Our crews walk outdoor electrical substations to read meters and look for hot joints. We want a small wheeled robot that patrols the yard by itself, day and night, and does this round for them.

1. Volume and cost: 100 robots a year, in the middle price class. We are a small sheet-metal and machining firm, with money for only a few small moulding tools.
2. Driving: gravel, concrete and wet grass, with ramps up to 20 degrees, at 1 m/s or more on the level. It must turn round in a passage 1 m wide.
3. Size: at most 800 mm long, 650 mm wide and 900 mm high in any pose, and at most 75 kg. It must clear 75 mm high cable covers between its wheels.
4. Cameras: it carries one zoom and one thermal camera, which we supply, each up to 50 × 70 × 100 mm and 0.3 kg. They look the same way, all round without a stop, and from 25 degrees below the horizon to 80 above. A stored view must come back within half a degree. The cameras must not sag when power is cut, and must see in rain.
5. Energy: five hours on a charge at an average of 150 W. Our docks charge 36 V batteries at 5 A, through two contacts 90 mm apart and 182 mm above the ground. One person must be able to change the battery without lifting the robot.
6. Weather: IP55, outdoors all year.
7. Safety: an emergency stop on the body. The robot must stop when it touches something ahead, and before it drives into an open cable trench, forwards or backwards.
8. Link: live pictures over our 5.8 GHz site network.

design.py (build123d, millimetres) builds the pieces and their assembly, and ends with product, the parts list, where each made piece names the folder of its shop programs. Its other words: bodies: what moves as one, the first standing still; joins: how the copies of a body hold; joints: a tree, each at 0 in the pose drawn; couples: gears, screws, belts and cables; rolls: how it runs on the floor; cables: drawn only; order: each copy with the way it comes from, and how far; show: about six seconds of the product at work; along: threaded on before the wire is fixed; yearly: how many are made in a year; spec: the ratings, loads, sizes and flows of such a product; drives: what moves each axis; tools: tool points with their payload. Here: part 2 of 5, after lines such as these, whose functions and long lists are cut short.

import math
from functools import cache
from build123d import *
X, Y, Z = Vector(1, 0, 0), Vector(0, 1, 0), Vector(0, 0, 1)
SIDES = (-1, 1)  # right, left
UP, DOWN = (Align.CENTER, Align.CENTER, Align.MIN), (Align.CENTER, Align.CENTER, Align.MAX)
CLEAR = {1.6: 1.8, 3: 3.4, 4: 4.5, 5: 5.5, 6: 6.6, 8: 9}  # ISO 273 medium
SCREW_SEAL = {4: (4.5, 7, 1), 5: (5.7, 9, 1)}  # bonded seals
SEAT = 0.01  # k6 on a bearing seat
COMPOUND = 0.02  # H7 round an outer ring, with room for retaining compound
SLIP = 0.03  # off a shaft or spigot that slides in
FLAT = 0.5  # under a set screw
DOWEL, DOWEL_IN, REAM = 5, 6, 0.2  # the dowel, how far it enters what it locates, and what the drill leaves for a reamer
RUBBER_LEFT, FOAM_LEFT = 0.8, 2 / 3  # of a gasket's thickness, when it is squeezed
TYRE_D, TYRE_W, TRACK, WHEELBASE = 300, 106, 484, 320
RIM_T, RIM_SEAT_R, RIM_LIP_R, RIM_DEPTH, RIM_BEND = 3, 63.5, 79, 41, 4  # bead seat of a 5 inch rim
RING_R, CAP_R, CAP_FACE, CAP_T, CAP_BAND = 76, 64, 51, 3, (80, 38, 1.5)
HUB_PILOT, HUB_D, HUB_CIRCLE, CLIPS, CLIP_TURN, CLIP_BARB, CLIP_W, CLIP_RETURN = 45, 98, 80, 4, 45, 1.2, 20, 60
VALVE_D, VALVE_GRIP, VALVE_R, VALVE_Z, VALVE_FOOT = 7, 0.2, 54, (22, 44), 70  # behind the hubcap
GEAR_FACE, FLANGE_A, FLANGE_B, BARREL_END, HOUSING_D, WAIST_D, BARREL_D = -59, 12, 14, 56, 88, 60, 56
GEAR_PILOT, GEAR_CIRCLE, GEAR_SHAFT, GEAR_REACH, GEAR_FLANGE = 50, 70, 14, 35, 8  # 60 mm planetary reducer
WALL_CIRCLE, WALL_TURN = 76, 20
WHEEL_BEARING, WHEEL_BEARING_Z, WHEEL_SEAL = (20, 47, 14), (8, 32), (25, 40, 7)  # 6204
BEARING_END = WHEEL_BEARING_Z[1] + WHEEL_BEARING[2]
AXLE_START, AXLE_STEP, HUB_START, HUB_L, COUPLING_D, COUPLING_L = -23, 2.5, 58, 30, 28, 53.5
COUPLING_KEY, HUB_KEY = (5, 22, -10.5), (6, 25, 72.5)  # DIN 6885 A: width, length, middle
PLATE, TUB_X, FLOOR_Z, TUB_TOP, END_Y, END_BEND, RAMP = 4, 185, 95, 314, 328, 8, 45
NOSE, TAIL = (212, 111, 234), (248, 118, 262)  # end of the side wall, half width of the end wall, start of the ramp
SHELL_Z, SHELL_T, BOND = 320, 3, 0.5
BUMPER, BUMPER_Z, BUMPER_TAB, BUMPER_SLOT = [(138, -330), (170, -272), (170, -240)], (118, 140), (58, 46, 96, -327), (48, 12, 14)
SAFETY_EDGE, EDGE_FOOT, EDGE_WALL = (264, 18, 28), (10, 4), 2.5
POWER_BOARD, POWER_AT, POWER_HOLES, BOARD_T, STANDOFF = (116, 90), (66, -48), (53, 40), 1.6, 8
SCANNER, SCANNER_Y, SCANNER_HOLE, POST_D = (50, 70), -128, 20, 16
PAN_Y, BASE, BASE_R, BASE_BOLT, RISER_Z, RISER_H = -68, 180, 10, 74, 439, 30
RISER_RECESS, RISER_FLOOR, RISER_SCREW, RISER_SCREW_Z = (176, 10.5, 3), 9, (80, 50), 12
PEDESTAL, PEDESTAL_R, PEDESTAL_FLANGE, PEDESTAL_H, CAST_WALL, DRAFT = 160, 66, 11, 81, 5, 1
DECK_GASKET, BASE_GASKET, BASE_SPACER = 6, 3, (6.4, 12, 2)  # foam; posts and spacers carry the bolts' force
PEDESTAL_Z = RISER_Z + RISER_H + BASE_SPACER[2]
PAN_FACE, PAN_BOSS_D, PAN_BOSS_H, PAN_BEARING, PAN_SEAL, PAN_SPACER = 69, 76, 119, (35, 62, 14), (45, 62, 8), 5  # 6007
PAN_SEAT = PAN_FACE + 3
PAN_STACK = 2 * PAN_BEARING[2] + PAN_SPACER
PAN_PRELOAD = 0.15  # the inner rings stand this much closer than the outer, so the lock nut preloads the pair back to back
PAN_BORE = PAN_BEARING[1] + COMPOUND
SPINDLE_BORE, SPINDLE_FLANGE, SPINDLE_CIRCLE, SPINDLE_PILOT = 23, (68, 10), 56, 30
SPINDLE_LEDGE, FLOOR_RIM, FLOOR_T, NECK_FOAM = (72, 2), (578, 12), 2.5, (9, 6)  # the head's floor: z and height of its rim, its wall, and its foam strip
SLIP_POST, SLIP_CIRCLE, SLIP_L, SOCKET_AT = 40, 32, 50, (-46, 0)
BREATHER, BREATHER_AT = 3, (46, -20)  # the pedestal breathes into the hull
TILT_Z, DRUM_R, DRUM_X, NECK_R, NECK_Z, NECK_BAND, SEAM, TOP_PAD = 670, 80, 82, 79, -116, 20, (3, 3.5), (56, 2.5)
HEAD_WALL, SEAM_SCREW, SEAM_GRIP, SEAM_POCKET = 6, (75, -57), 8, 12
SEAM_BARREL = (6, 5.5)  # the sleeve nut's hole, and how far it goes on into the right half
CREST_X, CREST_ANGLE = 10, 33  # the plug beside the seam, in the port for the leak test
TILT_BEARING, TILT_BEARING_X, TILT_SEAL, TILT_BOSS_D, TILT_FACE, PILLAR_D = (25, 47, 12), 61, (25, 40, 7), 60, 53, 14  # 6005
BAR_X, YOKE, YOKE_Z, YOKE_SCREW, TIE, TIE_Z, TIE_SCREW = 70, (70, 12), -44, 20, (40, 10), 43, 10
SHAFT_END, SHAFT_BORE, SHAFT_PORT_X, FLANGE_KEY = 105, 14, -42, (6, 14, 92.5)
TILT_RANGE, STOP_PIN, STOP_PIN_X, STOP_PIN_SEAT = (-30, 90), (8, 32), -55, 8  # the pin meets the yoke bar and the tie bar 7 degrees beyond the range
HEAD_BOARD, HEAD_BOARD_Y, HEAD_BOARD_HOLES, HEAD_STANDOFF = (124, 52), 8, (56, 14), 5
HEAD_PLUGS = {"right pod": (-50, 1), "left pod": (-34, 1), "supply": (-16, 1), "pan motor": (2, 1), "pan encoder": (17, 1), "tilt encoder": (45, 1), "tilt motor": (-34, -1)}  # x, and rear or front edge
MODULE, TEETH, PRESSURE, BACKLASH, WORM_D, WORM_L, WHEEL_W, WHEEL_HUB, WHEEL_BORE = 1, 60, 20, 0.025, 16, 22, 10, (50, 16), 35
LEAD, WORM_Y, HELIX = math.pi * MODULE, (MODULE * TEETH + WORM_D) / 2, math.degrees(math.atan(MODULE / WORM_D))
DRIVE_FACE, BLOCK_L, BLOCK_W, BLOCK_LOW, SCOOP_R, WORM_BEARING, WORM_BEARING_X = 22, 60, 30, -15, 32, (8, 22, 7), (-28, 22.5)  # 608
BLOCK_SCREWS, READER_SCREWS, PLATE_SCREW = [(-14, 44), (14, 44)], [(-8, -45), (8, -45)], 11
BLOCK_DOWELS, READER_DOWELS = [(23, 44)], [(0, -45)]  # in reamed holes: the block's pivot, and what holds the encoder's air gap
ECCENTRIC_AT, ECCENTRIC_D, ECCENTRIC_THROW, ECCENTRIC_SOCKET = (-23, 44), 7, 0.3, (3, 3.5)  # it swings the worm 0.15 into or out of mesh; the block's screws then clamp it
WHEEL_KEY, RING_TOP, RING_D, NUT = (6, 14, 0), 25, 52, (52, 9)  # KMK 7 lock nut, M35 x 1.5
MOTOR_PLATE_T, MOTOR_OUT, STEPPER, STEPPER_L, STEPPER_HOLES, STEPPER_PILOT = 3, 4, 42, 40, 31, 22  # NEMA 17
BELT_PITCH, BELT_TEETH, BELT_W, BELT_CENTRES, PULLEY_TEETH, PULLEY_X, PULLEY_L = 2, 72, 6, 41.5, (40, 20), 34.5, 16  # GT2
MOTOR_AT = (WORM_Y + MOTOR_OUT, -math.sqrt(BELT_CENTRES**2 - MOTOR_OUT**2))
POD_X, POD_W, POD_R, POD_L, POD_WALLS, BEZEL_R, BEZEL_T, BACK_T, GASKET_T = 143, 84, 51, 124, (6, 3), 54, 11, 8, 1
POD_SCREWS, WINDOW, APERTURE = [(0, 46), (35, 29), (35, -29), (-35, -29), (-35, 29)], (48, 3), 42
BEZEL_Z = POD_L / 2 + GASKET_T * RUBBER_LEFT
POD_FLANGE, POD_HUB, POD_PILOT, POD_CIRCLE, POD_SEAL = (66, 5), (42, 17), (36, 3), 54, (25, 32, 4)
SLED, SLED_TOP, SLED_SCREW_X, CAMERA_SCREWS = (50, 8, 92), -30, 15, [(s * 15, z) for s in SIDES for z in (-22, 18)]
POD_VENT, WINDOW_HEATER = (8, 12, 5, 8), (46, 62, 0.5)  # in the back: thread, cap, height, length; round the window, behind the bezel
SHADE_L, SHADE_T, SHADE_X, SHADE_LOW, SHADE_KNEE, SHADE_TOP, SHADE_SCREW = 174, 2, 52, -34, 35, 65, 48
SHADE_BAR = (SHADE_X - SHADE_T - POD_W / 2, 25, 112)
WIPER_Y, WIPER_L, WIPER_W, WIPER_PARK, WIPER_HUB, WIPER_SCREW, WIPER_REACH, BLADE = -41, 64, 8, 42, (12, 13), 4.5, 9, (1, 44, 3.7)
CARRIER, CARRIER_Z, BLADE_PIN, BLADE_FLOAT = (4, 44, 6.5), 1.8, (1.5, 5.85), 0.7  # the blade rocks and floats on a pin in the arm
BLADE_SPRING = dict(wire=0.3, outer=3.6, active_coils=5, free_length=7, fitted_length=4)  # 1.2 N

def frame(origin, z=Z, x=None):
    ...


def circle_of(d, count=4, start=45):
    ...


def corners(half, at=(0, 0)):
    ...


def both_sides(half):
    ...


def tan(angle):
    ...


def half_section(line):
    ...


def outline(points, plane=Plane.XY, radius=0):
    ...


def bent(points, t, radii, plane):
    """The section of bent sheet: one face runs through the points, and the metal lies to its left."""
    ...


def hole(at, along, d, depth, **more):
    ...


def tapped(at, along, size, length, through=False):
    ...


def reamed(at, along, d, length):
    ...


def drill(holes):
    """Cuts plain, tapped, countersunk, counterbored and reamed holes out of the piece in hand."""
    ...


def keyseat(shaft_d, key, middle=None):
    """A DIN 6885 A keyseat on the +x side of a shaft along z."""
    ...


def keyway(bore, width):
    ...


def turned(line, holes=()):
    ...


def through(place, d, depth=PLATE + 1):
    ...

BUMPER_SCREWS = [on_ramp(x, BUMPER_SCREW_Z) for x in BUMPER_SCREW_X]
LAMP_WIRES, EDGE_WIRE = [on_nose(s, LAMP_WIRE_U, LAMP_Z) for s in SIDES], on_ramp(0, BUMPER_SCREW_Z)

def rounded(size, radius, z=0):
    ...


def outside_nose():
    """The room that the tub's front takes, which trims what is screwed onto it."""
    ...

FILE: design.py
def make_bumper():
    low, top = BUMPER_Z
    front, nose = BUMPER[0][1], outside_nose()
    welds = [(Pos(0, -PLATE, 0) * nose).split(Plane((s * NOSE[1] + s * 14, 0, 0), z_dir=X * s)) for s in SIDES]  # room for the seams of the wings
    with BuildPart() as pockets:  # open below, with a boss at each screw
        for s in SIDES:
            for a, b in (((BUMPER_TAB[0] + 2, BUMPER_TAB[0] + 2), (92, 92)), ((95, 95), (122, 158))):
                extrude(outline([(s * a[0], front + 7), (s * b[0], front + 7), (s * b[1], front + 74), (s * a[1], front + 74)], Plane.XY.offset(low)), top - low - SHELL_T, dir=Z)
        room = both_sides([(BUMPER_TAB[1] - 3, BUMPER_TAB[2]), (BUMPER_TAB[0] - 2, low), (BUMPER_TAB[0] - 2, top - SHELL_T)])
        extrude(outline(room, Plane.XZ.offset(-BUMPER_TAB[3] - SHELL_T)), 78, dir=Y)
        add(Pos(0, -2 * PLATE, 0) * nose, mode=Mode.SUBTRACT)
        with Locations(*BUMPER_SCREWS):
            Cylinder(6.5, 13, align=UP, mode=Mode.SUBTRACT)
    with BuildPart() as bumper:
        extrude(outline(both_sides(BUMPER), Plane.XY.offset(low), 10), top - low, dir=Z)
        chamfer(bumper.edges().filter_by(Plane.XY), 2)
        tab = both_sides([(BUMPER_TAB[1], BUMPER_TAB[2]), (BUMPER_TAB[0] + 2, low + 3)])
        extrude(outline(tab, Plane.XZ.offset(-BUMPER_TAB[3])), 78, dir=Y)
        add([nose, *welds], mode=Mode.SUBTRACT)
        for s in SIDES:  # a slot in each flank
            a, b = (Vector(s * x, y, (low + top) / 2) for x, y in BUMPER[:2])
            with BuildSketch(Plane((a + b) / 2, (b - a).normalized(), (b - a).cross(Z) * s)):
                RectangleRounded(*BUMPER_SLOT[:2], 3)
            extrude(amount=-BUMPER_SLOT[2], mode=Mode.SUBTRACT)
        add(pockets.part, mode=Mode.SUBTRACT)
        with Locations((0, front + EDGE_FOOT[1] / 2, (low + top) / 2)):
            Box(SAFETY_EDGE[0] + 0.6, EDGE_FOOT[1], EDGE_FOOT[0] + 0.6, mode=Mode.SUBTRACT)
        with Locations((0, front, (low + top) / 2 + 1)):  # the safety edge's lead
            Box(7, 2 * (-front - NOSE[2]), 10, mode=Mode.SUBTRACT)
        drill([through(p * Rot(180, 0, 0), 6, 11) for p in BUMPER_SCREWS] + [through(EDGE_WIRE * Rot(180, 0, 0), 11, 3)])
    return bumper.part


# ---------------------------------------------------------------- axle units and wheels

LIP_END = BEARING_END + 2.5
HOUSING = [(GEAR_PILOT, GEAR_FACE, 0.5), (HOUSING_D, GEAR_FACE, 1), (HOUSING_D, GEAR_FACE + FLANGE_A), (WAIST_D, GEAR_FACE + FLANGE_A), (WAIST_D, -FLANGE_B), (HOUSING_D, -FLANGE_B), (HOUSING_D, 0, 0.5), (BARREL_D, 0), (BARREL_D, BARREL_END, 1),
           (WHEEL_SEAL[1], BARREL_END, 0.5), (WHEEL_SEAL[1], LIP_END), (36, LIP_END), (36, BEARING_END), (WHEEL_BEARING[1], BEARING_END),
           (WHEEL_BEARING[1], WHEEL_BEARING_Z[0]), (49.5, WHEEL_BEARING_Z[0]), (49.5, WHEEL_BEARING_Z[0] - 1.85), (WHEEL_BEARING[1], WHEEL_BEARING_Z[0] - 1.85),  # DIN 472 groove
           (WHEEL_BEARING[1], 1.5), (GEAR_PILOT, 0)]
HOUSING_HOLES = ([hole((x, y, z), way, CLEAR[5], t + 1) for z, way, t in ((GEAR_FACE, Z, FLANGE_A), (0, -Z, FLANGE_B)) for x, y in circle_of(GEAR_CIRCLE)]
                 + [tapped((x, y, 0), -Z, 6, FLANGE_B, True) for x, y in circle_of(WALL_CIRCLE, start=WALL_TURN)])


def make_axle_housing():
    return turned(HOUSING, HOUSING_HOLES)


AXLE_END, JOURNAL = HUB_START + HUB_L - 0.5, WHEEL_BEARING[0] + SEAT
AXLE = [(0, AXLE_START), (GEAR_SHAFT - SLIP, AXLE_START, 0.7), (GEAR_SHAFT - SLIP, AXLE_STEP), (JOURNAL, AXLE_STEP, 0.7),
        (JOURNAL, WHEEL_BEARING_Z[0] - 1.3), (19, WHEEL_BEARING_Z[0] - 1.3), (19, WHEEL_BEARING_Z[0]), (JOURNAL, WHEEL_BEARING_Z[0]),  # DIN 471 groove
        (JOURNAL, BEARING_END), (WHEEL_SEAL[0], BEARING_END, 0.8), (WHEEL_SEAL[0], HUB_START, 0.5), (WHEEL_BEARING[0] - SLIP, HUB_START), (WHEEL_BEARING[0] - SLIP, AXLE_END, 0.7), (0, AXLE_END)]
AXLE_TAP = tapped((0, 0, AXLE_END), -Z, 8, 17)


def make_axle():
    with BuildPart() as axle:
        revolve(half_section(AXLE), Axis.Z)
        drill([AXLE_TAP])
        extrude(keyseat(GEAR_SHAFT, COUPLING_KEY), 4, dir=X, mode=Mode.SUBTRACT)
        extrude(keyseat(WHEEL_BEARING[0], HUB_KEY), 4, dir=X, mode=Mode.SUBTRACT)
    return axle.part


def sleeve(bore, d, length, edge=0.5):
    return [(bore, 0, edge), (d, 0, edge), (d, length, edge), (bore, length, edge)]


COUPLING = sleeve(GEAR_SHAFT, COUPLING_D, COUPLING_L)
WHEEL_SPACER = sleeve(41, WHEEL_BEARING[1] - 0.2, WHEEL_BEARING_Z[1] - WHEEL_BEARING_Z[0] - WHEEL_BEARING[2], 0.3)
AXLE_SPACER = sleeve(WHEEL_BEARING[0] + 0.2, 26, WHEEL_SPACER[-1][1], 0.3)
PAN_SPACER_LINE = sleeve(55, PAN_BEARING[1] - 0.2, PAN_SPACER, 0.3)
SPINDLE_SPACER = sleeve(PAN_BEARING[0] + 0.2, 41, PAN_SPACER - PAN_PRELOAD, 0.3)  # matched to its bearings for 200 to 400 N; it takes the rest of the lock nut's force past the balls


def keyed(line, bore, width, holes=()):
    with BuildPart() as piece:
        revolve(half_section(line), Axis.Z)
        extrude(keyway(bore, width), 100, both=True, mode=Mode.SUBTRACT)
        drill(holes)
    return piece.part


def make_coupling():
    return keyed(COUPLING, GEAR_SHAFT, COUPLING_KEY[0])


def make_wheel_spacer():
    return turned(WHEEL_SPACER)


def make_axle_spacer():
    return turned(AXLE_SPACER)


def make_spindle_spacer():
    return turned(SPINDLE_SPACER)


def make_pan_spacer():
    return turned(PAN_SPACER_LINE)


WHEEL_Z = TRACK / 2 - TUB_X + PLATE
HUB_SEAT, HUB_CATCH, HUB_FACE = 2 * RIM_T, 2 * RIM_T + 5, 2 * RIM_T + 14
HUB = [(WHEEL_BEARING[0], 0, 0.6), (HUB_PILOT - 0.2, 0, 0.5), (HUB_PILOT - 0.2, HUB_SEAT), (HUB_D - 3, HUB_SEAT, 0.3), (HUB_D - 3, HUB_CATCH), (HUB_D, HUB_CATCH), (HUB_D, HUB_FACE, 1), (40, HUB_FACE), (40, HUB_L, 1), (WHEEL_BEARING[0], HUB_L, 0.5)]
HUB_HOLES = [tapped((x, y, HUB_SEAT), Z, 8, HUB_FACE - HUB_SEAT, True) for x, y in circle_of(HUB_CIRCLE)]


def make_hub():
    return keyed(HUB, WHEEL_BEARING[0], HUB_KEY[0], HUB_HOLES)


RIM_HOLES = [hole((x, y, 0), Z, CLEAR[8], RIM_T + 1) for x, y in circle_of(HUB_CIRCLE)] + [hole((0, RIM_SEAT_R, VALVE_Z[0]), -Y, VALVE_D + 2, RIM_T + 1)]  # the rim band covers the inner half's valve hole
RIM_LINE = [(HUB_PILOT / 2, 0), (RIM_SEAT_R, 0), (RIM_SEAT_R, RIM_DEPTH - RIM_T - 3), (RIM_LIP_R, RIM_DEPTH - RIM_T)]


def make_rim_half():
    with BuildPart() as rim:
        revolve(bent(RIM_LINE, RIM_T, (RIM_BEND, RIM_BEND), Plane.XZ), Axis.Z)
        drill(RIM_HOLES)
    return rim.part


RING_FOOT, RING_LEDGE, CAP_BACK = RIM_DEPTH - 0.5, RIM_SEAT_R - RIM_T - 2.3, CAP_FACE - CAP_T


def make_wheel_ring():
    spigot, low, face, under, d = RIM_SEAT_R - RIM_T - 0.3, RIM_DEPTH - 12, CAP_FACE - 1, CAP_BACK - 2, tan(DRAFT)
    shoulder = (RING_R - 5 * d, RIM_DEPTH + 4)
    line = [(spigot - 1.6, low), (spigot, low), (spigot + 17 * d, under), (CAP_R + 3, under + 0.5), (RING_R - 2.4, RIM_DEPTH + 2.6), (RING_R - 2.2, RING_FOOT), (RING_R, RING_FOOT), shoulder, (CAP_R + 3, face),
            (CAP_R + 0.4, face), (CAP_R + 0.3, CAP_BACK), (RING_LEDGE + 0.1, CAP_BACK), (RING_LEDGE, under)]
    with BuildPart() as ring:
        with BuildSketch(Plane.XZ) as section:
            Polygon(*line, align=None)
            for corner, r in ((shoulder, 3), (line[2], 0.8), (line[4], 0.8)):
                fillet(section.vertices().sort_by_distance(corner)[0], r)
        revolve(axis=Axis.Z)
    return ring.part


CLIP_CATCH, CLIP_X, CLIP_NOTCH = HUB_START + HUB_CATCH - WHEEL_Z, HUB_D / 2 + 0.1, HUB_FACE - HUB_CATCH + 0.5
CLIP_CREST = CLIP_CATCH - (CLIP_X - HUB_D / 2 + CLIP_BARB) / tan(CLIP_RETURN)


def make_hubcap():
    """Four clips catch behind the hub's rim, clear of the valve; their ramps let go when the ring is prised."""
    tip, barb, high = CLIP_CATCH - 4, HUB_D / 2 - CLIP_BARB, CAP_BACK - CLIP_CATCH + 4
    clip = [(barb - 0.5, CAP_BACK), (barb, CLIP_CATCH + CLIP_NOTCH), (CLIP_X, CLIP_CATCH + CLIP_NOTCH), (CLIP_X, CLIP_CATCH), (barb, CLIP_CREST), (barb, CLIP_CREST - 0.5), (CLIP_X + 0.8, tip), (CLIP_X + 1.8, tip), (CLIP_X + 1.8 + high * tan(DRAFT), CAP_BACK)]
    with BuildPart() as finger:
        extrude(outline(clip, Plane.XZ), CLIP_W, both=True)
        extrude(outline(both_sides([(CLIP_W / 2, tip), (CLIP_W / 2 + high * tan(DRAFT), CAP_BACK)]), Plane.YZ), CAP_R, both=True, mode=Mode.INTERSECT)
    with BuildPart() as cap:
        with Locations((0, 0, CAP_BACK)):
            Cone(CAP_R, CAP_R - 0.1, CAP_T + 1, align=UP)
        fillet(cap.edges().filter_by(GeomType.CIRCLE).sort_by(Axis.Z)[-1], 2.5)
        with BuildSketch(Plane.YZ.rotated((0, 0, -CLIP_TURN))):  # a shallow scoop across the face
            with BuildLine():
                arc = ThreePointArc((-CAP_BAND[0] / 2, CAP_FACE + 1.1), (0, CAP_FACE + 1 - CAP_BAND[2]), (CAP_BAND[0] / 2, CAP_FACE + 1.1))
                Line(arc @ 1, arc @ 0)
            make_face()
        extrude(amount=CAP_BAND[1] / 2, both=True, mode=Mode.SUBTRACT)
        with PolarLocations(0, CLIPS):
            add(finger.part)
    return cap.part


# ---------------------------------------------------------------- head base

BASE_BOLTS = corners((BASE_BOLT, BASE_BOLT))
SLIP_BOLTS = circle_of(SLIP_CIRCLE, 3, 30)
DRIVE_SCREWS, DRIVE_DOWELS = READER_SCREWS + BLOCK_SCREWS, READER_DOWELS + BLOCK_DOWELS
DRIVE_PINS = [*[(p, DOWEL) for p in DRIVE_DOWELS], (ECCENTRIC_AT, ECCENTRIC_D)]
RISER_SCREWS, RISER_FLOOR_T = corners(RISER_SCREW), RISER_FLOOR - RISER_RECESS[2]
RISER_HOLES = [hole((x, y, RISER_H), -Z, CLEAR[6], RISER_H + 1) for x, y in BASE_BOLTS] + [tapped((x, y, RISER_FLOOR), -Z, 3, RISER_FLOOR_T, True) for x, y in SLIP_BOLTS]
RISER_HOLES += [hole((*BREATHER_AT, RISER_FLOOR), -Z, BREATHER, RISER_FLOOR_T + 1)]
RISER_SINKS = [hole((x, y, 0), Z, CLEAR[4], RISER_H + 0.1, counterbore=(8, RISER_SCREW_Z)) for x, y in RISER_SCREWS]


def rounded_square(side, radius, z=0):
    return rounded((side, side), radius, z)


def riser_pocket():
    return rounded_square(PEDESTAL - 8, PEDESTAL_R - 4)


def make_riser():
    with BuildPart() as riser:
        extrude(rounded_square(BASE, BASE_R), RISER_H)
        extrude(Pos(0, 0, RISER_FLOOR) * riser_pocket(), RISER_H, mode=Mode.SUBTRACT)
        extrude(rounded_square(*RISER_RECESS[:2]), RISER_RECESS[2], mode=Mode.SUBTRACT)  # a drip edge round the deck gasket
        drill(RISER_HOLES + RISER_SINKS + [hole((*SOCKET_AT, RISER_FLOOR), -Z, 20.3, RISER_FLOOR + 1)])
    return riser.part


def make_base_gasket():
    with BuildPart() as gasket:
        extrude(rounded_square(BASE, BASE_R), BASE_GASKET)
        extrude(riser_pocket(), BASE_GASKET, mode=Mode.SUBTRACT)
        with Locations(*BASE_BOLTS, *RISER_SCREWS):
            Hole(BASE_SPACER[1] / 2)
    return gasket.part


def make_deck_gasket():
    with BuildPart() as gasket:
        extrude(rounded_square(RISER_RECESS[0] - 0.6, RISER_RECESS[1]), DECK_GASKET)
        extrude(riser_pocket(), DECK_GASKET, mode=Mode.SUBTRACT)
        with Locations(*BASE_BOLTS):
            Hole(POST_D / 2)
    return gasket.part


def drafted(side, radius, z0, z1, lean=DRAFT):
    less = (z1 - z0) * tan(lean)
    with BuildPart() as block:
        loft([rounded_square(side, radius, z0), rounded_square(side - 2 * less, radius - less, z1)], ruled=True)
    return block.part


def pedestal_skin(stock=0):
    """The outside of the pedestal, with stock on the faces that are machined."""
    flange, wall = drafted(BASE, BASE_R, -stock, PEDESTAL_FLANGE), drafted(PEDESTAL + 2, PEDESTAL_R, 0, PEDESTAL_H)
    with BuildPart() as skin:
        add([flange, wall])
        with Locations((0, 0, PEDESTAL_H)):
            Cone(PAN_BOSS_D / 2 + 0.7, PAN_BOSS_D / 2, PAN_BOSS_H + stock - PEDESTAL_H, align=UP)
        level = lambda z: skin.faces().filter_by(Plane.XY).filter_by_position(Axis.Z, z - 0.1, z + 0.1)[0]
        fillet([*level(PEDESTAL_H).edges(), *level(PEDESTAL_FLANGE).inner_wires()[0].edges()], 2)
    return skin.part


def pedestal_core(stock=0):
    roof = PEDESTAL_H - 7
    room = drafted(PEDESTAL + 2 - 2 * CAST_WALL, PEDESTAL_R - CAST_WALL, -3, roof, 1.5)
    with BuildPart() as core:
        add(room)
        with Locations((0, 0, PAN_FACE - stock)):  # the pad for the worm block and the reader
            Cone(54, 56, roof - PAN_FACE + stock, align=UP, mode=Mode.SUBTRACT)
        fillet(core.faces().filter_by(Plane.XY).sort_by(Axis.Z)[-1].edges(), 2.5)
    return core.part


PAN_CLIP = (65, PAN_SEAT + PAN_STACK, 2.15)  # DIN 472 groove
PEDESTAL_BORE = [(0, PAN_FACE - 1), (55, PAN_FACE - 1), (55, PAN_SEAT), (PAN_BORE, PAN_SEAT), (PAN_BORE, PAN_CLIP[1]), (PAN_CLIP[0], PAN_CLIP[1]), (PAN_CLIP[0], sum(PAN_CLIP[1:])), (PAN_BORE, sum(PAN_CLIP[1:])), (PAN_BORE, PAN_BOSS_H - 0.5), (PAN_BORE + 3, PAN_BOSS_H + 1), (0, PAN_BOSS_H + 1)]
PAN_SCREW_Z = PEDESTAL_H - 2
PEDESTAL_HOLES = ([hole((x, y, PEDESTAL_FLANGE), -Z, CLEAR[6], PEDESTAL_FLANGE + 0.5, flat=True, counterbore=(11, 6)) for x, y in BASE_BOLTS]
                  + [hole((x, y, PEDESTAL_H), -Z, CLEAR[4], PEDESTAL_H - PAN_FACE + 1, counterbore=(8, PEDESTAL_H - PAN_SCREW_Z + SCREW_SEAL[4][2])) for x, y in DRIVE_SCREWS]
                  + [reamed((x, y, PEDESTAL_H), -Z, d, PEDESTAL_H - PAN_FACE + 1) for (x, y), d in DRIVE_PINS])
PEDESTAL_TAPS = [tapped((x, y, 0), Z, 4, 6.1) for x, y in RISER_SCREWS]


def make_pedestal():
    skin, core = pedestal_skin(), pedestal_core()
    with BuildPart() as pedestal:
        add(skin)
        add(core, mode=Mode.SUBTRACT)
        revolve(half_section(PEDESTAL_BORE), Axis.Z, mode=Mode.SUBTRACT)
        drill(PEDESTAL_HOLES + PEDESTAL_TAPS)
    return pedestal.part


# Both hollow shafts carry the same stack, from the drive's z = RING_TOP down: encoder ring, keyed wheel, lock nut
PAN_DRIVE_Z = PEDESTAL_Z + PAN_FACE - DRIVE_FACE
NUT_Z = -WHEEL_HUB[1] / 2
THREAD_END = NUT_Z - NUT[1] - 4
WHEEL_SEAT = WHEEL_BORE - 0.04  # f7
THREADED = [(WHEEL_BORE, THREAD_END, 1.2), (WHEEL_BORE, NUT_Z - 2), (32.6, NUT_Z - 2), (32.6, NUT_Z + 1), (WHEEL_SEAT, NUT_Z + 1)]  # M35 x 1.5 and its relief
WHEEL_SEAT_KEY = (WHEEL_KEY[0], WHEEL_KEY[1], 1)
SPINDLE_TOP = TILT_Z + YOKE_Z - YOKE[1] / 2 - PAN_DRIVE_Z
SPINDLE_UNDER = SPINDLE_TOP - SPINDLE_FLANGE[1]
SPINDLE_SHOULDER = RING_TOP + PAN_STACK - PAN_PRELOAD
SPINDLE = [(SPINDLE_BORE, THREAD_END, 1), *THREADED, (WHEEL_SEAT, RING_TOP - 1), (WHEEL_BORE + SEAT, RING_TOP), (WHEEL_BORE + SEAT, SPINDLE_SHOULDER), (41, SPINDLE_SHOULDER), (41, SPINDLE_SHOULDER + 2), (PAN_SEAL[0], SPINDLE_SHOULDER + 2, 1), (PAN_SEAL[0], SPINDLE_UNDER),
           (SPINDLE_LEDGE[0], SPINDLE_UNDER, 0.5), (SPINDLE_LEDGE[0], SPINDLE_UNDER + SPINDLE_LEDGE[1]), (SPINDLE_FLANGE[0], SPINDLE_UNDER + SPINDLE_LEDGE[1]), (SPINDLE_FLANGE[0], SPINDLE_TOP, 0.5), (SPINDLE_PILOT - SLIP, SPINDLE_TOP), (SPINDLE_PILOT - SLIP, SPINDLE_TOP + 4, 0.5), (SPINDLE_BORE, SPINDLE_TOP + 4, 1)]
SPINDLE_HOLES = [tapped((x, y, SPINDLE_TOP), -Z, 5, SPINDLE_FLANGE[1], True) for x, y in circle_of(SPINDLE_CIRCLE)]


def make_spindle():
    with BuildPart() as spindle:
        revolve(half_section(SPINDLE), Axis.Z)
        extrude(keyseat(WHEEL_BORE, WHEEL_SEAT_KEY), 4, dir=X, mode=Mode.SUBTRACT)
        drill(SPINDLE_HOLES)
    return spindle.part


NECK_BORE = 2 * (NECK_R - CAST_WALL - 1)
FLOOR_D = NECK_BORE - 2 * NECK_FOAM[1] * FOAM_LEFT


def make_neck_floor():
    """Bonded to the spindle's flange, it closes the head below; the halves squeeze the foam strip on its rim."""
    bore, (low, high), t = SPINDLE_FLANGE[0] + 0.3, FLOOR_RIM, FLOOR_T
    ledge, top = PAN_DRIVE_Z + SPINDLE_UNDER + SPINDLE_LEDGE[1], PAN_DRIVE_Z + SPINDLE_TOP - 0.3
    return turned([(bore, ledge, 0.5), (SPINDLE_LEDGE[0] + 1, ledge), (FLOOR_D - 2 * t, low + high - t / 2), (FLOOR_D - 2 * t, low), (FLOOR_D, low), (FLOOR_D, low + high), (bore + 2 * t, ledge + t), (bore + 2 * t, top), (bore, top)])


TILT_DRIVE_X = TILT_FACE - DRIVE_FACE
TILT_JOURNAL, SHAFT_TIP = TILT_BEARING[0] + SEAT, TILT_BEARING[0] - SLIP


def shaft_end(s):
    """One end of the cross shaft from its bearing shoulder outward, measured from the worm wheel."""
    line = [(30, TILT_BEARING_X, 0.3), (TILT_JOURNAL, TILT_BEARING_X), (TILT_JOURNAL, DRUM_X + 1), (SHAFT_TIP, DRUM_X + 1.5), (SHAFT_TIP, SHAFT_END, 0.7), (SHAFT_BORE, SHAFT_END, 1)]
    return [(p[0], s * p[1] - TILT_DRIVE_X, *p[2:]) for p in line]


CROSS_SHAFT = [*shaft_end(-1)[::-1], (30, THREAD_END), *THREADED, (WHEEL_SEAT, RING_TOP), (42, RING_TOP, 0.3), (42, RING_TOP + 3.5, 0.3), (30, RING_TOP + 3.5), *shaft_end(1)]
SHAFT_KEYS = [(WHEEL_BORE, WHEEL_SEAT_KEY)] + [(TILT_BEARING[0], (*FLANGE_KEY[:2], s * FLANGE_KEY[2] - TILT_DRIVE_X)) for s in SIDES]
SHAFT_PORT = [hole((0, -15, SHAFT_PORT_X - TILT_DRIVE_X), Y, 13, 14, countersink=17)]
STOP_PIN_AT = Pos(0, 0, STOP_PIN_X - TILT_DRIVE_X) * Rot(0, 0, sum(TILT_RANGE) / 2) * frame((0, STOP_PIN_SEAT, 0), Y)  # level in the middle of the range
STOP_PIN_HOLE = [through(STOP_PIN_AT * Pos(0, 0, 15 - STOP_PIN_SEAT), STOP_PIN[0] + 0.1, 15 - STOP_PIN_SEAT)]


def make_cross_shaft():
    with BuildPart() as shaft:
        revolve(half_section(CROSS_SHAFT), Axis.Z)
        for d, key in SHAFT_KEYS:
            extrude(keyseat(d, key), 4, dir=X, mode=Mode.SUBTRACT)
        drill(SHAFT_PORT + STOP_PIN_HOLE)
    return shaft.part


# ---------------------------------------------------------------- worm drive

PITCH_R, WHEEL_RIM, THROAT_R, HOB_R = MODULE * TEETH / 2, MODULE * (TEETH + 3), WORM_D / 2 - MODULE, WORM_D / 2 + 1.25 * MODULE
WHEEL_BLANK = [(WHEEL_BORE, -WHEEL_HUB[1] / 2, 0.5), (WHEEL_HUB[0], -WHEEL_HUB[1] / 2, 0.5), (WHEEL_HUB[0], -WHEEL_W / 2), (WHEEL_RIM, -WHEEL_W / 2), (WHEEL_RIM, WHEEL_W / 2), (WHEEL_HUB[0], WHEEL_W / 2), (WHEEL_HUB[0], WHEEL_HUB[1] / 2, 0.5), (WHEEL_BORE, WHEEL_HUB[1] / 2, 0.5)]


def wheel_flank(reach, z, side):
    """The point of the wheel that the worm's flank touches, reach from the worm's axis toward the wheel and z off the middle."""
    r, rise, x = math.hypot(reach, z), MODULE / 2, WORM_Y - reach
    on_worm = rise * math.atan2(z, reach) + side * ((LEAD / 2 + BACKLASH) / 2 + (WORM_D / 2 - r) * tan(PRESSURE))
    y = (PITCH_R - x) / (rise * z / r**2 + side * tan(PRESSURE) * reach / r)  # the normal runs through the pitch point
    return Vector(x, y).rotate(Axis.Z, math.degrees((on_worm - y) / PITCH_R))


def make_worm_wheel():
    """A catalogue wheel, bought bored and keyed. Its throat wraps the worm, so that the flanks bear along lines."""
    with BuildPart() as gap:
        for z in (k * (WHEEL_W + 0.4) / 4 for k in range(-2, 3)):
            root, rim = math.sqrt(HOB_R**2 - z**2), WORM_Y - WHEEL_RIM / 2
            with BuildSketch(Plane.XY.offset(z)):
                with BuildLine():
                    a, b = (ThreePointArc(*[wheel_flank(reach, z, s) for reach in (root, (root + rim) / 2, rim)], mode=Mode.PRIVATE) for s in SIDES)
                    add([a, b])
                    Line(a @ 0, b @ 0)
                    Line(a @ 1, b @ 1)
                make_face()
        loft()
    with BuildPart() as wheel:
        revolve(half_section(WHEEL_BLANK), Axis.Z)
        Torus(WORM_Y, THROAT_R, mode=Mode.SUBTRACT)
        with PolarLocations(0, TEETH, 180 / TEETH):
            add(gap.part, mode=Mode.SUBTRACT)
        extrude(keyway(WHEEL_BORE, WHEEL_KEY[0]), WHEEL_HUB[1], both=True, mode=Mode.SUBTRACT)
    return wheel.part


WORM_TIP, WORM_ROOT, WORM_NECK, WORM_END, WORM_FLAT = WORM_D + 2 * MODULE, WORM_D - 2.5 * MODULE, 11, PULLEY_X + PULLEY_L, 7
WORM_SEATS = (WORM_BEARING_X[0] + WORM_BEARING[2], WORM_BEARING_X[1])
WORM = [(0, WORM_BEARING_X[0]), (WORM_BEARING[0] + SEAT / 2, WORM_BEARING_X[0], 0.5), (WORM_BEARING[0] + SEAT / 2, WORM_SEATS[0]), (WORM_NECK, WORM_SEATS[0]), (WORM_NECK, -WORM_L / 2), (WORM_TIP, -WORM_L / 2),
        (WORM_TIP, WORM_L / 2), (WORM_NECK, WORM_L / 2), (WORM_NECK, WORM_SEATS[1]), (WORM_BEARING[0] + SEAT / 2, WORM_SEATS[1]), (WORM_BEARING[0] + SEAT / 2, BLOCK_L / 2 + 1), (WORM_BEARING[0] - SLIP, BLOCK_L / 2 + 1.5), (WORM_BEARING[0] - SLIP, WORM_END, 0.5), (0, WORM_END)]
WORM_GAP = LEAD / 2 + BACKLASH - 2.5 * MODULE * tan(PRESSURE)  # width of the groove's floor


def make_worm():
    """One start, right-handed. A groove lies on +x at z = 0."""
    mouth, turns = WORM_GAP / 2 + (WORM_TIP - WORM_ROOT + 0.4) / 2 * tan(PRESSURE), math.ceil(WORM_L / 2 / LEAD) + 1
    section = outline([(WORM_ROOT / 2, -WORM_GAP / 2), (WORM_TIP / 2 + 0.2, -mouth), (WORM_TIP / 2 + 0.2, mouth), (WORM_ROOT / 2, WORM_GAP / 2)], Plane.XZ)
    groove = Solid.sweep(section.face(), Edge.make_helix(LEAD, LEAD, WORM_D / 2), is_frenet=True)
    with BuildPart() as worm:
        revolve(Rot(0, 0, 50) * half_section(WORM), Axis.Z)
        for k in range(-turns, turns):
            add(Pos(0, 0, k * LEAD) * groove, mode=Mode.SUBTRACT, clean=False)
        with Locations((FLAT - WORM_BEARING[0] / 2, 0, WORM_END)):  # the flat for the pulley's screw
            Box(2, WORM_D, WORM_FLAT, align=(Align.MAX, Align.CENTER, Align.MAX), mode=Mode.SUBTRACT)
    return worm.part


PLATE_SCREWS = corners((PLATE_SCREW, PLATE_SCREW), (WORM_Y, 0))
WORM_BORE = WORM_BEARING[1] + COMPOUND
BLOCK_END_HOLES = [tapped((BLOCK_L / 2, y, z), -X, 3, 6) for y, z in PLATE_SCREWS]
BLOCK_TOP_HOLES = [tapped((x, y, DRIVE_FACE), -Z, 4, 8) for x, y in BLOCK_SCREWS] + [reamed((x, y, DRIVE_FACE), -Z, DOWEL, DOWEL_IN + 1) for x, y in BLOCK_DOWELS]


def eccentric_slot():
    with BuildSketch() as slot:
        with Locations(ECCENTRIC_AT):
            SlotCenterToCenter(1, DOWEL)
    return slot.sketch


def make_worm_block():
    with BuildPart() as block:
        with Locations((0, WORM_Y, BLOCK_LOW)):
            Box(BLOCK_L, BLOCK_W, DRIVE_FACE - BLOCK_LOW, align=UP)
        drill([hole((BLOCK_L / 2, WORM_Y, 0), -X, 18, BLOCK_L + 1, counterbore=(WORM_BORE, BLOCK_L / 2 - WORM_BEARING_X[0]))])
        drill([hole((BLOCK_L / 2, WORM_Y, 0), -X, WORM_BORE, 1, countersink=WORM_BORE + 0.8, flat=True)])
        Cylinder(SCOOP_R, 60, mode=Mode.SUBTRACT)
        drill(BLOCK_END_HOLES + BLOCK_TOP_HOLES)
        extrude(Pos(0, 0, DRIVE_FACE) * eccentric_slot(), -DOWEL_IN - 0.5, mode=Mode.SUBTRACT)
    return block.part


ECCENTRIC_L = (PEDESTAL_H - PAN_FACE, DRUM_X - TILT_FACE)  # pan, tilt
ECCENTRIC_PILOT = (ECCENTRIC_SOCKET[0] + 0.1, ECCENTRIC_SOCKET[1] + 1.5)


def eccentric_blank(length, low=0):
    return [(0, low), (ECCENTRIC_D - SLIP, low), (ECCENTRIC_D - SLIP, length, 0.5), (0, length)]

def eccentric(length):
    """Turned from outside with a hexagon key until the play is gone: at assembly, after running in, and when the wheel has worn."""
    with BuildPart() as pin:
        revolve(half_section(eccentric_blank(length)), Axis.Z)
        with Locations((ECCENTRIC_THROW, 0, 0)):
            Cylinder((DOWEL - SLIP) / 2, DOWEL_IN, align=DOWN)
        chamfer(pin.edges().sort_by(Axis.Z)[0], 0.5)
        drill([hole((0, 0, length), -Z, *ECCENTRIC_PILOT, point=0.18)])
        extrude(hexagon(ECCENTRIC_SOCKET[0], length), -ECCENTRIC_SOCKET[1], mode=Mode.SUBTRACT)
    return pin.part


def make_pan_eccentric():
    return eccentric(ECCENTRIC_L[0])


def make_tilt_eccentric():
    return eccentric(ECCENTRIC_L[1])


MOTOR_SCREWS = corners((STEPPER_HOLES / 2, STEPPER_HOLES / 2), MOTOR_AT)
PLATE_SINKS = [hole((y, z, MOTOR_PLATE_T), -Z, CLEAR[3], MOTOR_PLATE_T + 1, countersink=6.8) for y, z in PLATE_SCREWS]


def make_motor_plate():
    """Its x and y are the drive's y and z. The slots tighten the belt."""
    half, (y, z) = STEPPER / 2, MOTOR_AT
    edge = [(y - half, z - half - 1), (y + half, z - half - 1), (y + half, z + half + 1), (WORM_Y + 17, -12), (WORM_Y + 17, 17), (y - half, 17)]
    with BuildPart() as plate:
        extrude(outline(edge, radius=3), MOTOR_PLATE_T, dir=Z)
        with BuildSketch():
            with Locations(MOTOR_AT):
                SlotCenterToCenter(2, STEPPER_PILOT + 0.4, rotation=90)
            with Locations(*MOTOR_SCREWS):
                SlotCenterToCenter(2, CLEAR[3], rotation=90)
            with Locations((WORM_Y, 0)):
                Circle(9)
        extrude(amount=MOTOR_PLATE_T, mode=Mode.SUBTRACT)
        drill(PLATE_SINKS)
    return plate.part


# ---------------------------------------------------------------- head; z points outward from the seam, x up and y ahead on the left

HALF_BARS = [(YOKE_Z, s * YOKE_SCREW) for s in SIDES] + [(TIE_Z, s * TIE_SCREW) for s in SIDES]
HALF_SEAM = [(SEAM_SCREW[1], s * SEAM_SCREW[0]) for s in SIDES]
DRUM_INSIDE = DRUM_X - HEAD_WALL


def neck(r, low, lean):
    """The neck's half cylinder along x, with draft on its lower end."""
    with BuildPart() as piece:
        with BuildSketch(Plane.YZ.offset(low - 5)):
            Circle(r)
        extrude(amount=5 - low)
        split(bisect_by=Plane((low, 0, 0), z_dir=(1, 0, -tan(lean))))
        split(bisect_by=Plane.XY)
    return piece.part


DRUM_TAPER = DRUM_X * tan(DRAFT) / 2


def head_skin():
    less = DRUM_TAPER
    necks = [neck(NECK_R, NECK_Z + NECK_BAND, DRAFT), neck(NECK_R - 1.5, NECK_Z, DRAFT)]
    with BuildPart() as skin:
        Cone(DRUM_R + less, DRUM_R - less, DRUM_X, align=UP)
        fillet(skin.edges().filter_by(GeomType.CIRCLE).sort_by(Axis.Z)[-1], 3)
        crest = [(DRUM_R - 3, 0), (DRUM_R + TOP_PAD[1] + less, 0), (DRUM_R + TOP_PAD[1] - less, DRUM_X - 2), (DRUM_R + TOP_PAD[1] - less - 2, DRUM_X), (DRUM_R - 5, DRUM_X)]
        revolve(Rot(0, 0, -TOP_PAD[0] / 2) * outline(crest, Plane.XZ), Axis.Z, TOP_PAD[0])  # the pad along the top
        add(necks)
        with BuildSketch():  # the rib along the seam
            Circle(DRUM_R + SEAM[1] + 0.5)
            Rectangle(-NECK_Z, 2 * (NECK_R + SEAM[1] - 1), align=(Align.MAX, Align.CENTER))
        extrude(amount=SEAM[0])
        for x, y in HALF_SEAM:  # a pocket for each seam screw
            for z in (SEAM_GRIP + 1, 45):
                more = 2 * (z - SEAM_GRIP - 1) * tan(2 * DRAFT)
                with BuildSketch(Plane.XY.offset(z)):
                    with Locations((x, y + math.copysign(5, y))):
                        RectangleRounded(SEAM_POCKET + more, 20 + more, 2)
            loft(ruled=True, mode=Mode.SUBTRACT)
    return skin.part


def head_core(pillars, stock=0):
    """The hollow of a half, with stock on the bosses, which are machined."""
    hollow = neck(NECK_BORE / 2, NECK_Z - 4, 0)
    with BuildPart() as core:
        Cone(DRUM_R - CAST_WALL + DRUM_TAPER, DRUM_R - CAST_WALL - 2 * DRUM_TAPER, DRUM_INSIDE, align=UP)
        fillet(core.edges().filter_by(GeomType.CIRCLE).sort_by(Axis.Z)[-1], 2.5)
        add(hollow)
        for x, y in HALF_SEAM:  # bosses behind the seam screws
            inward = -math.copysign(1, y)
            loft([outline([(x - w, y + inward * d), (x + w, y + inward * d), (x + w, y - inward * 4), (x - w, y - inward * 4)], Plane.XY.offset(z)) for z, w, d in ((0, 11, 9), (40, 11, 10))], ruled=True, mode=Mode.SUBTRACT)
        posts = [((0, 0), TILT_BOSS_D, TILT_BEARING_X - 1)] + [(p, PILLAR_D, BAR_X) for p in HALF_BARS] + [(p, PILLAR_D, TILT_FACE) for p in pillars]
        for (x, y), d, face in posts:
            with Locations((x, y, face - stock)):
                Cone(d / 2 - stock * tan(2), d / 2 + (DRUM_INSIDE - face + 1) * tan(2), DRUM_INSIDE - face + stock + 1, align=UP, mode=Mode.SUBTRACT)
    return core.part


TILT_LIP = TILT_BEARING_X + TILT_BEARING[2] + 0.1  # end float, so that the halves close without pinching the bearings
HALF_BORE = [(0, TILT_BEARING_X - 2), (TILT_BEARING[1] + 3, TILT_BEARING_X - 2), (TILT_BEARING[1], TILT_BEARING_X - 0.5), (TILT_BEARING[1], TILT_LIP), (38, TILT_LIP), (38, DRUM_X - TILT_SEAL[2]), (TILT_SEAL[1], DRUM_X - TILT_SEAL[2]), (TILT_SEAL[1], DRUM_X - 0.5), (TILT_SEAL[1] + 3, DRUM_X + 1), (0, DRUM_X + 1)]
HALF_SCREW_Z = DRUM_X - 5


CREST_AT = Rot(0, 0, -CREST_ANGLE) * frame((DRUM_R + DRUM_TAPER, 0, CREST_X), X)
CREST_PORT = [tapped(CREST_AT.position, -CREST_AT.z_axis.direction, 8, CAST_WALL + 1, True)]
TILT_DOWEL_HOLES = [reamed((x, y, DRUM_X), -Z, d, DRUM_X - TILT_FACE + 0.5) for (x, y), d in DRIVE_PINS]
SEAM_SOCKETS = [hole((x, y, 0), Z, *SEAM_BARREL, flat=True) for x, y in HALF_SEAM]


def half_holes(screws, seam):
    return ([hole((x, y, DRUM_X), -Z, CLEAR[5], DRUM_X - BAR_X + 1, counterbore=(9.5, DRUM_X - HALF_SCREW_Z + SCREW_SEAL[5][2])) for x, y in HALF_BARS]
            + [hole((x, y, DRUM_X), -Z, CLEAR[4], DRUM_X - TILT_FACE + 1, counterbore=(8, DRUM_X - HALF_SCREW_Z + SCREW_SEAL[4][2])) for x, y in screws]
            + [hole((x, y, 45), -Z, seam, 45.5, flat=True, counterbore=(9, 45 - SEAM_GRIP)) for x, y in HALF_SEAM])


def head_half(pillars, holes):
    skin, core = head_skin(), head_core(pillars)
    with BuildPart() as half:
        add(skin)
        add(core, mode=Mode.SUBTRACT)
        revolve(half_section(HALF_BORE), Axis.Z, mode=Mode.SUBTRACT)
        drill(holes)
    return half.part


def make_left_head_half():
    return head_half([*DRIVE_SCREWS, *DRIVE_DOWELS, ECCENTRIC_AT], half_holes(DRIVE_SCREWS, SEAM_BARREL[0]) + TILT_DOWEL_HOLES)


def make_right_head_half():
    return head_half([], half_holes([], CLEAR[4]) + SEAM_SOCKETS + CREST_PORT)


YOKE_HOLES = [hole((x, y, YOKE[1] / 2), -Z, CLEAR[5], YOKE[1] + 1, counterbore=(9.5, 5.5)) for x, y in circle_of(SPINDLE_CIRCLE)]
YOKE_END_HOLES = [tapped((s * BAR_X, e * YOKE_SCREW, 0), X * -s, 5, 11) for s in SIDES for e in SIDES]
TIE_HOLES = [tapped((x, y, TIE[1] / 2), -Z, 3, TIE[1], True) for x, y in corners((HEAD_BOARD_HOLES[0] - 6, HEAD_BOARD_HOLES[1]))]
CLAMP, CLAMP_SCREWS = ((-56, -27), (2, 58), 5), [(-41, 14), (-32, 7)]  # x, y, thickness
TIE_HOLES += [tapped((x, y, TIE[1] / 2), -Z, 3, TIE[1], True) for x, y in CLAMP_SCREWS]
TIE_END_HOLES = [tapped((s * BAR_X, e * TIE_SCREW, 0), X * -s, 5, 11) for s in SIDES for e in SIDES]


def make_yoke_bar():
    with BuildPart() as bar:
        Box(2 * BAR_X, *YOKE)
        drill([hole((0, 0, YOKE[1] / 2), -Z, SPINDLE_PILOT, YOKE[1] + 1)] + YOKE_HOLES + YOKE_END_HOLES)
    return bar.part


def make_tie_bar():
    with BuildPart() as bar:
        Box(2 * BAR_X, *TIE)
        drill(TIE_HOLES + TIE_END_HOLES)
    return bar.part


POD_LEADS = [(HEAD_PLUGS[name][0] + shift, d) for name in ("right pod", "left pod") for shift, d in ((2, 2.5), (-2, 2))]  # camera supply, wiper
LEAD_WAY = [(HEAD_BOARD_Y + HEAD_BOARD[1] / 2 + 10.5, TIE_Z + TIE[1] / 2 + HEAD_STANDOFF + BOARD_T + 2.4), (62, 15)]  # y, z of the corners above and below the clamp


def make_lead_clamp():
    """The pod leads are pushed into its slits, so that the tilt doesn't tug at their plugs."""
    (left, right), (front, rear), t = CLAMP
    under = TIE_Z - TIE[1] / 2
    with BuildPart() as clamp:
        extrude(outline([(left, front), (right, front), (right, rear), (left, rear)], Plane.XY.offset(under), 2), t, dir=-Z)
        for x, d in POD_LEADS:
            top, low = (Vector(x, *p) for p in LEAD_WAY)
            drill([hole(top, (low - top).normalized(), d, 40)])
            extrude(outline([*LEAD_WAY, (rear + 9, low.Z), (rear + 9, top.Z)], Plane.YZ.offset(x)), 0.35 * d, both=True, mode=Mode.SUBTRACT)
        drill([hole((x, y, under), -Z, CLEAR[3], t) for x, y in CLAMP_SCREWS])
    return clamp.part


# ---------------------------------------------------------------- pods


def pod_outline(r, width=POD_W):
    with BuildSketch() as shape:
        Circle(r)
        Rectangle(width, 2 * r + 2, mode=Mode.INTERSECT)
        fillet(shape.vertices(), 4)
    return shape.sketch


def pod_room():
    """The tube's hollow, with a boss at each screw."""
    inside = pod_outline(POD_R - POD_WALLS[1], POD_W - 2 * POD_WALLS[0])
    with BuildSketch() as room:
        add(inside)
        with Locations(*POD_SCREWS):
            Circle(5, mode=Mode.SUBTRACT)
        fillet(room.vertices().filter_by(lambda v: min(math.dist((v.X, v.Y), p) for p in POD_SCREWS) < 5.01), 2)
    return room.sketch


POD_FLANGE_SCREWS = circle_of(POD_CIRCLE)
TUBE_HOLES = ([tapped((x, y, s * POD_L / 2), Z * -s, 3, 9) for s in SIDES for x, y in POD_SCREWS]
              + [tapped((-POD_W / 2, y, z), X, 4, POD_WALLS[0], True) for y, z in POD_FLANGE_SCREWS]
              + [tapped((POD_W / 2, 0, s * SHADE_SCREW), -X, 4, POD_WALLS[0], True) for s in SIDES])


def make_pod_tube():
    with BuildPart() as tube:
        extrude(pod_outline(POD_R), POD_L / 2, both=True)
        extrude(pod_room(), POD_L / 2, both=True, mode=Mode.SUBTRACT)
        drill([hole((-POD_W / 2, 0, 0), X, POD_PILOT[0], POD_WALLS[0] + 1, flat=True)] + TUBE_HOLES)
    return tube.part


def make_pod_gasket():
    with BuildPart() as gasket:
        extrude(pod_outline(POD_R), GASKET_T)
        extrude(pod_room(), GASKET_T, mode=Mode.SUBTRACT)
        with Locations(*POD_SCREWS):
            Hole(CLEAR[3] / 2)
    return gasket.part


BEZEL_HOLES = ([hole((x, y, BEZEL_T), -Z, CLEAR[3], BEZEL_T + 1, counterbore=(6, 3.5)) for x, y in POD_SCREWS]
               + [hole((s * WIPER_SCREW, WIPER_Y, BEZEL_T), -Z, CLEAR[1.6], BEZEL_T + 1, counterbore=(3.4, 4.5)) for s in SIDES]
               + [hole((0, WIPER_Y, BEZEL_T), -Z, 3.2, BEZEL_T + 1)])
WIPER_SEAL_SEAT = hole((0, WIPER_Y, 0), Z, 4.7, 1.4, flat=True)  # O-ring 3 x 1


def make_bezel():
    with BuildPart() as bezel:
        extrude(pod_outline(BEZEL_R), BEZEL_T)
        chamfer(bezel.edges().group_by(Axis.Z)[-1], 1)
        drill([hole((0, 0, BEZEL_T), -Z, APERTURE, BEZEL_T + 1, counterbore=(WINDOW[0] + 0.2, WINDOW[1])), WIPER_SEAL_SEAT] + BEZEL_HOLES)
    return bezel.part


SLED_Y = SLED_TOP - SLED[1] / 2
BACK_SCREWS = POD_SCREWS + [(s * SLED_SCREW_X, SLED_Y) for s in SIDES]
BACK_HOLES = [hole((x, y, BACK_T), -Z, CLEAR[3], BACK_T + 1, counterbore=(6, 3.5)) for x, y in BACK_SCREWS] + [tapped((0, 0, BACK_T), -Z, POD_VENT[0], BACK_T, True)]


def make_pod_back():
    with BuildPart() as back:
        extrude(pod_outline(BEZEL_R), BACK_T)
        chamfer(back.edges().group_by(Axis.Z)[-1], 1)
        drill(BACK_HOLES)
    return back.part


SLED_HOLES = [tapped((s * SLED_SCREW_X, 0, 0), Z, 3, 9) for s in SIDES] + [hole((x, SLED[1] / 2, z + BEZEL_Z), -Y, CLEAR[3], SLED[1] + 1) for x, z in CAMERA_SCREWS]


def make_sled():
    with BuildPart() as sled:
        Box(*SLED, align=UP)
        drill(SLED_HOLES)
    return sled.part


POD_SEAL_Z = POD_HUB[1] + POD_PILOT[1] - POD_SEAL[2]  # the seal lies beyond the keyway
POD_FLANGE_LINE = [(TILT_BEARING[0], 0, 0.5), (POD_HUB[0], 0, 0.5), (POD_HUB[0], POD_HUB[1] - POD_FLANGE[1]), (POD_FLANGE[0], POD_HUB[1] - POD_FLANGE[1], 0.5), (POD_FLANGE[0], POD_HUB[1], 0.5),
                   (POD_PILOT[0] - 2 * SLIP, POD_HUB[1]), (POD_PILOT[0] - 2 * SLIP, POD_HUB[1] + POD_PILOT[1], 0.3),
                   (POD_SEAL[1], POD_HUB[1] + POD_PILOT[1], 0.3), (POD_SEAL[1], POD_SEAL_Z), (TILT_BEARING[0], POD_SEAL_Z)]
SET_SCREW_Z = 6
POD_FLANGE_HOLES = [hole((x, y, POD_HUB[1]), -Z, CLEAR[4], POD_FLANGE[1] + 1) for x, y in POD_FLANGE_SCREWS] + [tapped((-POD_HUB[0] / 2, 0, SET_SCREW_Z), X, 6, (POD_HUB[0] - TILT_BEARING[0]) / 2, True)]


def make_pod_flange():
    return keyed(POD_FLANGE_LINE, TILT_BEARING[0], FLANGE_KEY[0], POD_FLANGE_HOLES)


def make_shade():
    rise = SHADE_TOP - SHADE_KNEE
    r = (SHADE_X**2 + rise**2) / (2 * rise) - 3
    turn = math.radians(57)  # the arch's slope at both ends
    knee, way = Vector(SHADE_X, SHADE_KNEE), Vector(-math.cos(turn), math.sin(turn))
    peak = knee + way * (SHADE_X / math.cos(turn))
    end = peak + Vector(way.X, -way.Y) * (r * math.tan(turn) + 3)
    with BuildPart() as shade:
        extrude(bent([(SHADE_X, SHADE_LOW), knee, peak, end], SHADE_T, (SHADE_T, r - SHADE_T), Plane.XY), SHADE_L / 2, both=True)
        drill([hole((SHADE_X, 0, s * SHADE_SCREW), -X, CLEAR[4], SHADE_T + 1) for s in SIDES])
    return shade.part


SHADE_BAR_HOLES = [hole((SHADE_BAR[0] / 2, 0, s * SHADE_SCREW), -X, CLEAR[4], SHADE_BAR[0] + 1) for s in SIDES]


def make_shade_bar():
    with BuildPart() as bar:
        Box(*SHADE_BAR)
        drill(SHADE_BAR_HOLES)
    return bar.part


BLADE_Y = WIPER_L - BLADE[1] / 2 - 1
WIPER_CLAMP = frame((0, 0, 5), -Y)
BLADE_PIN_AT, CARRIER_TOP = frame((-WIPER_W / 2, BLADE_Y, BLADE_PIN[1]), X), CARRIER_Z + CARRIER[2]
WIPER_HOLES = [hole((0, 0, 1), Z, 3.1, WIPER_REACH - 1, flat=True), hole((0, -WIPER_HUB[0] / 2, WIPER_CLAMP.position.Z), Y, 3.1, WIPER_HUB[0] / 2, flat=True, counterbore=(4, 4.3))]


def make_wiper_arm():
    """z = 0 is the bezel's face, and the arm points along y. Its hub bottoms on the shaft, and its spring presses the middle of the blade."""
    top, low = WIPER_HUB[1] + 0.5, 2 * CARRIER_Z
    with BuildPart() as arm:
        with Locations((0, 0, 1)):
            Cylinder(WIPER_HUB[0] / 2, WIPER_HUB[1], align=UP)
        fillet(arm.edges().filter_by(GeomType.CIRCLE).sort_by(Axis.Z)[-1], 0.5)
        side = [(0, 7), (14, 7), (17, low), (WIPER_L, low), (WIPER_L, top - 2.5), (BLADE_Y + 4, top), (0, top)]
        extrude(outline(side, Plane.YZ, 1), WIPER_W / 2, both=True)
        with Locations((0, BLADE_Y + 1, CARRIER_TOP + 2 * BLADE_FLOAT)):  # the channel for the carrier
            Box(CARRIER[0] + 0.4, CARRIER[1] + 3, 10, align=DOWN, mode=Mode.SUBTRACT)
        seat = hole((0, BLADE_Y, CARRIER_TOP), Z, BLADE_SPRING["outer"] + 0.4, BLADE_SPRING["fitted_length"], flat=True)
        drill(WIPER_HOLES + [seat, hole(BLADE_PIN_AT.position, X, BLADE_PIN[0] + 0.1, WIPER_W)])
    return arm.part


def make_blade_carrier():
    with BuildPart() as carrier:
        with Locations((0, 0, CARRIER_Z)):
            Box(*CARRIER, align=UP)
        with Locations((0, 0, BLADE[2] - 0.3)):
            Box(BLADE[0] + 0.1, BLADE[1], BLADE[2], align=DOWN, mode=Mode.SUBTRACT)
        with BuildSketch(Plane.YZ):
            with Locations((0, BLADE_PIN[1])):
                SlotCenterToCenter(2 * BLADE_FLOAT, BLADE_PIN[0] + 0.2, rotation=90)
        extrude(amount=CARRIER[0], both=True, mode=Mode.SUBTRACT)
    return carrier.part


def make_blade_spring():
    outer, wire = BLADE_SPRING["outer"], BLADE_SPRING["wire"]
    return make_ring(outer - 2 * wire, outer, BLADE_SPRING["fitted_length"])


def make_wiper_blade():
    with BuildPart() as blade:
        with BuildSketch():
            RectangleRounded(BLADE[1], BLADE[2], 0.3)
        extrude(amount=BLADE[0])
    return blade.part


# ---------------------------------------------------------------- boards, without their parts


def board(size, holes, d):
    with BuildPart() as laminate:
        with BuildSketch():
            RectangleRounded(*size, 2)
            with Locations(*holes):
                Circle(d / 2, mode=Mode.SUBTRACT)
        extrude(amount=BOARD_T)
    return laminate.part


HEAD_BOARD_SCREWS = corners((HEAD_BOARD_HOLES[0] - 6, HEAD_BOARD_HOLES[1]), (0, -HEAD_BOARD_Y))


def make_power_board():
    return board(POWER_BOARD, corners(POWER_HOLES), 3.2)
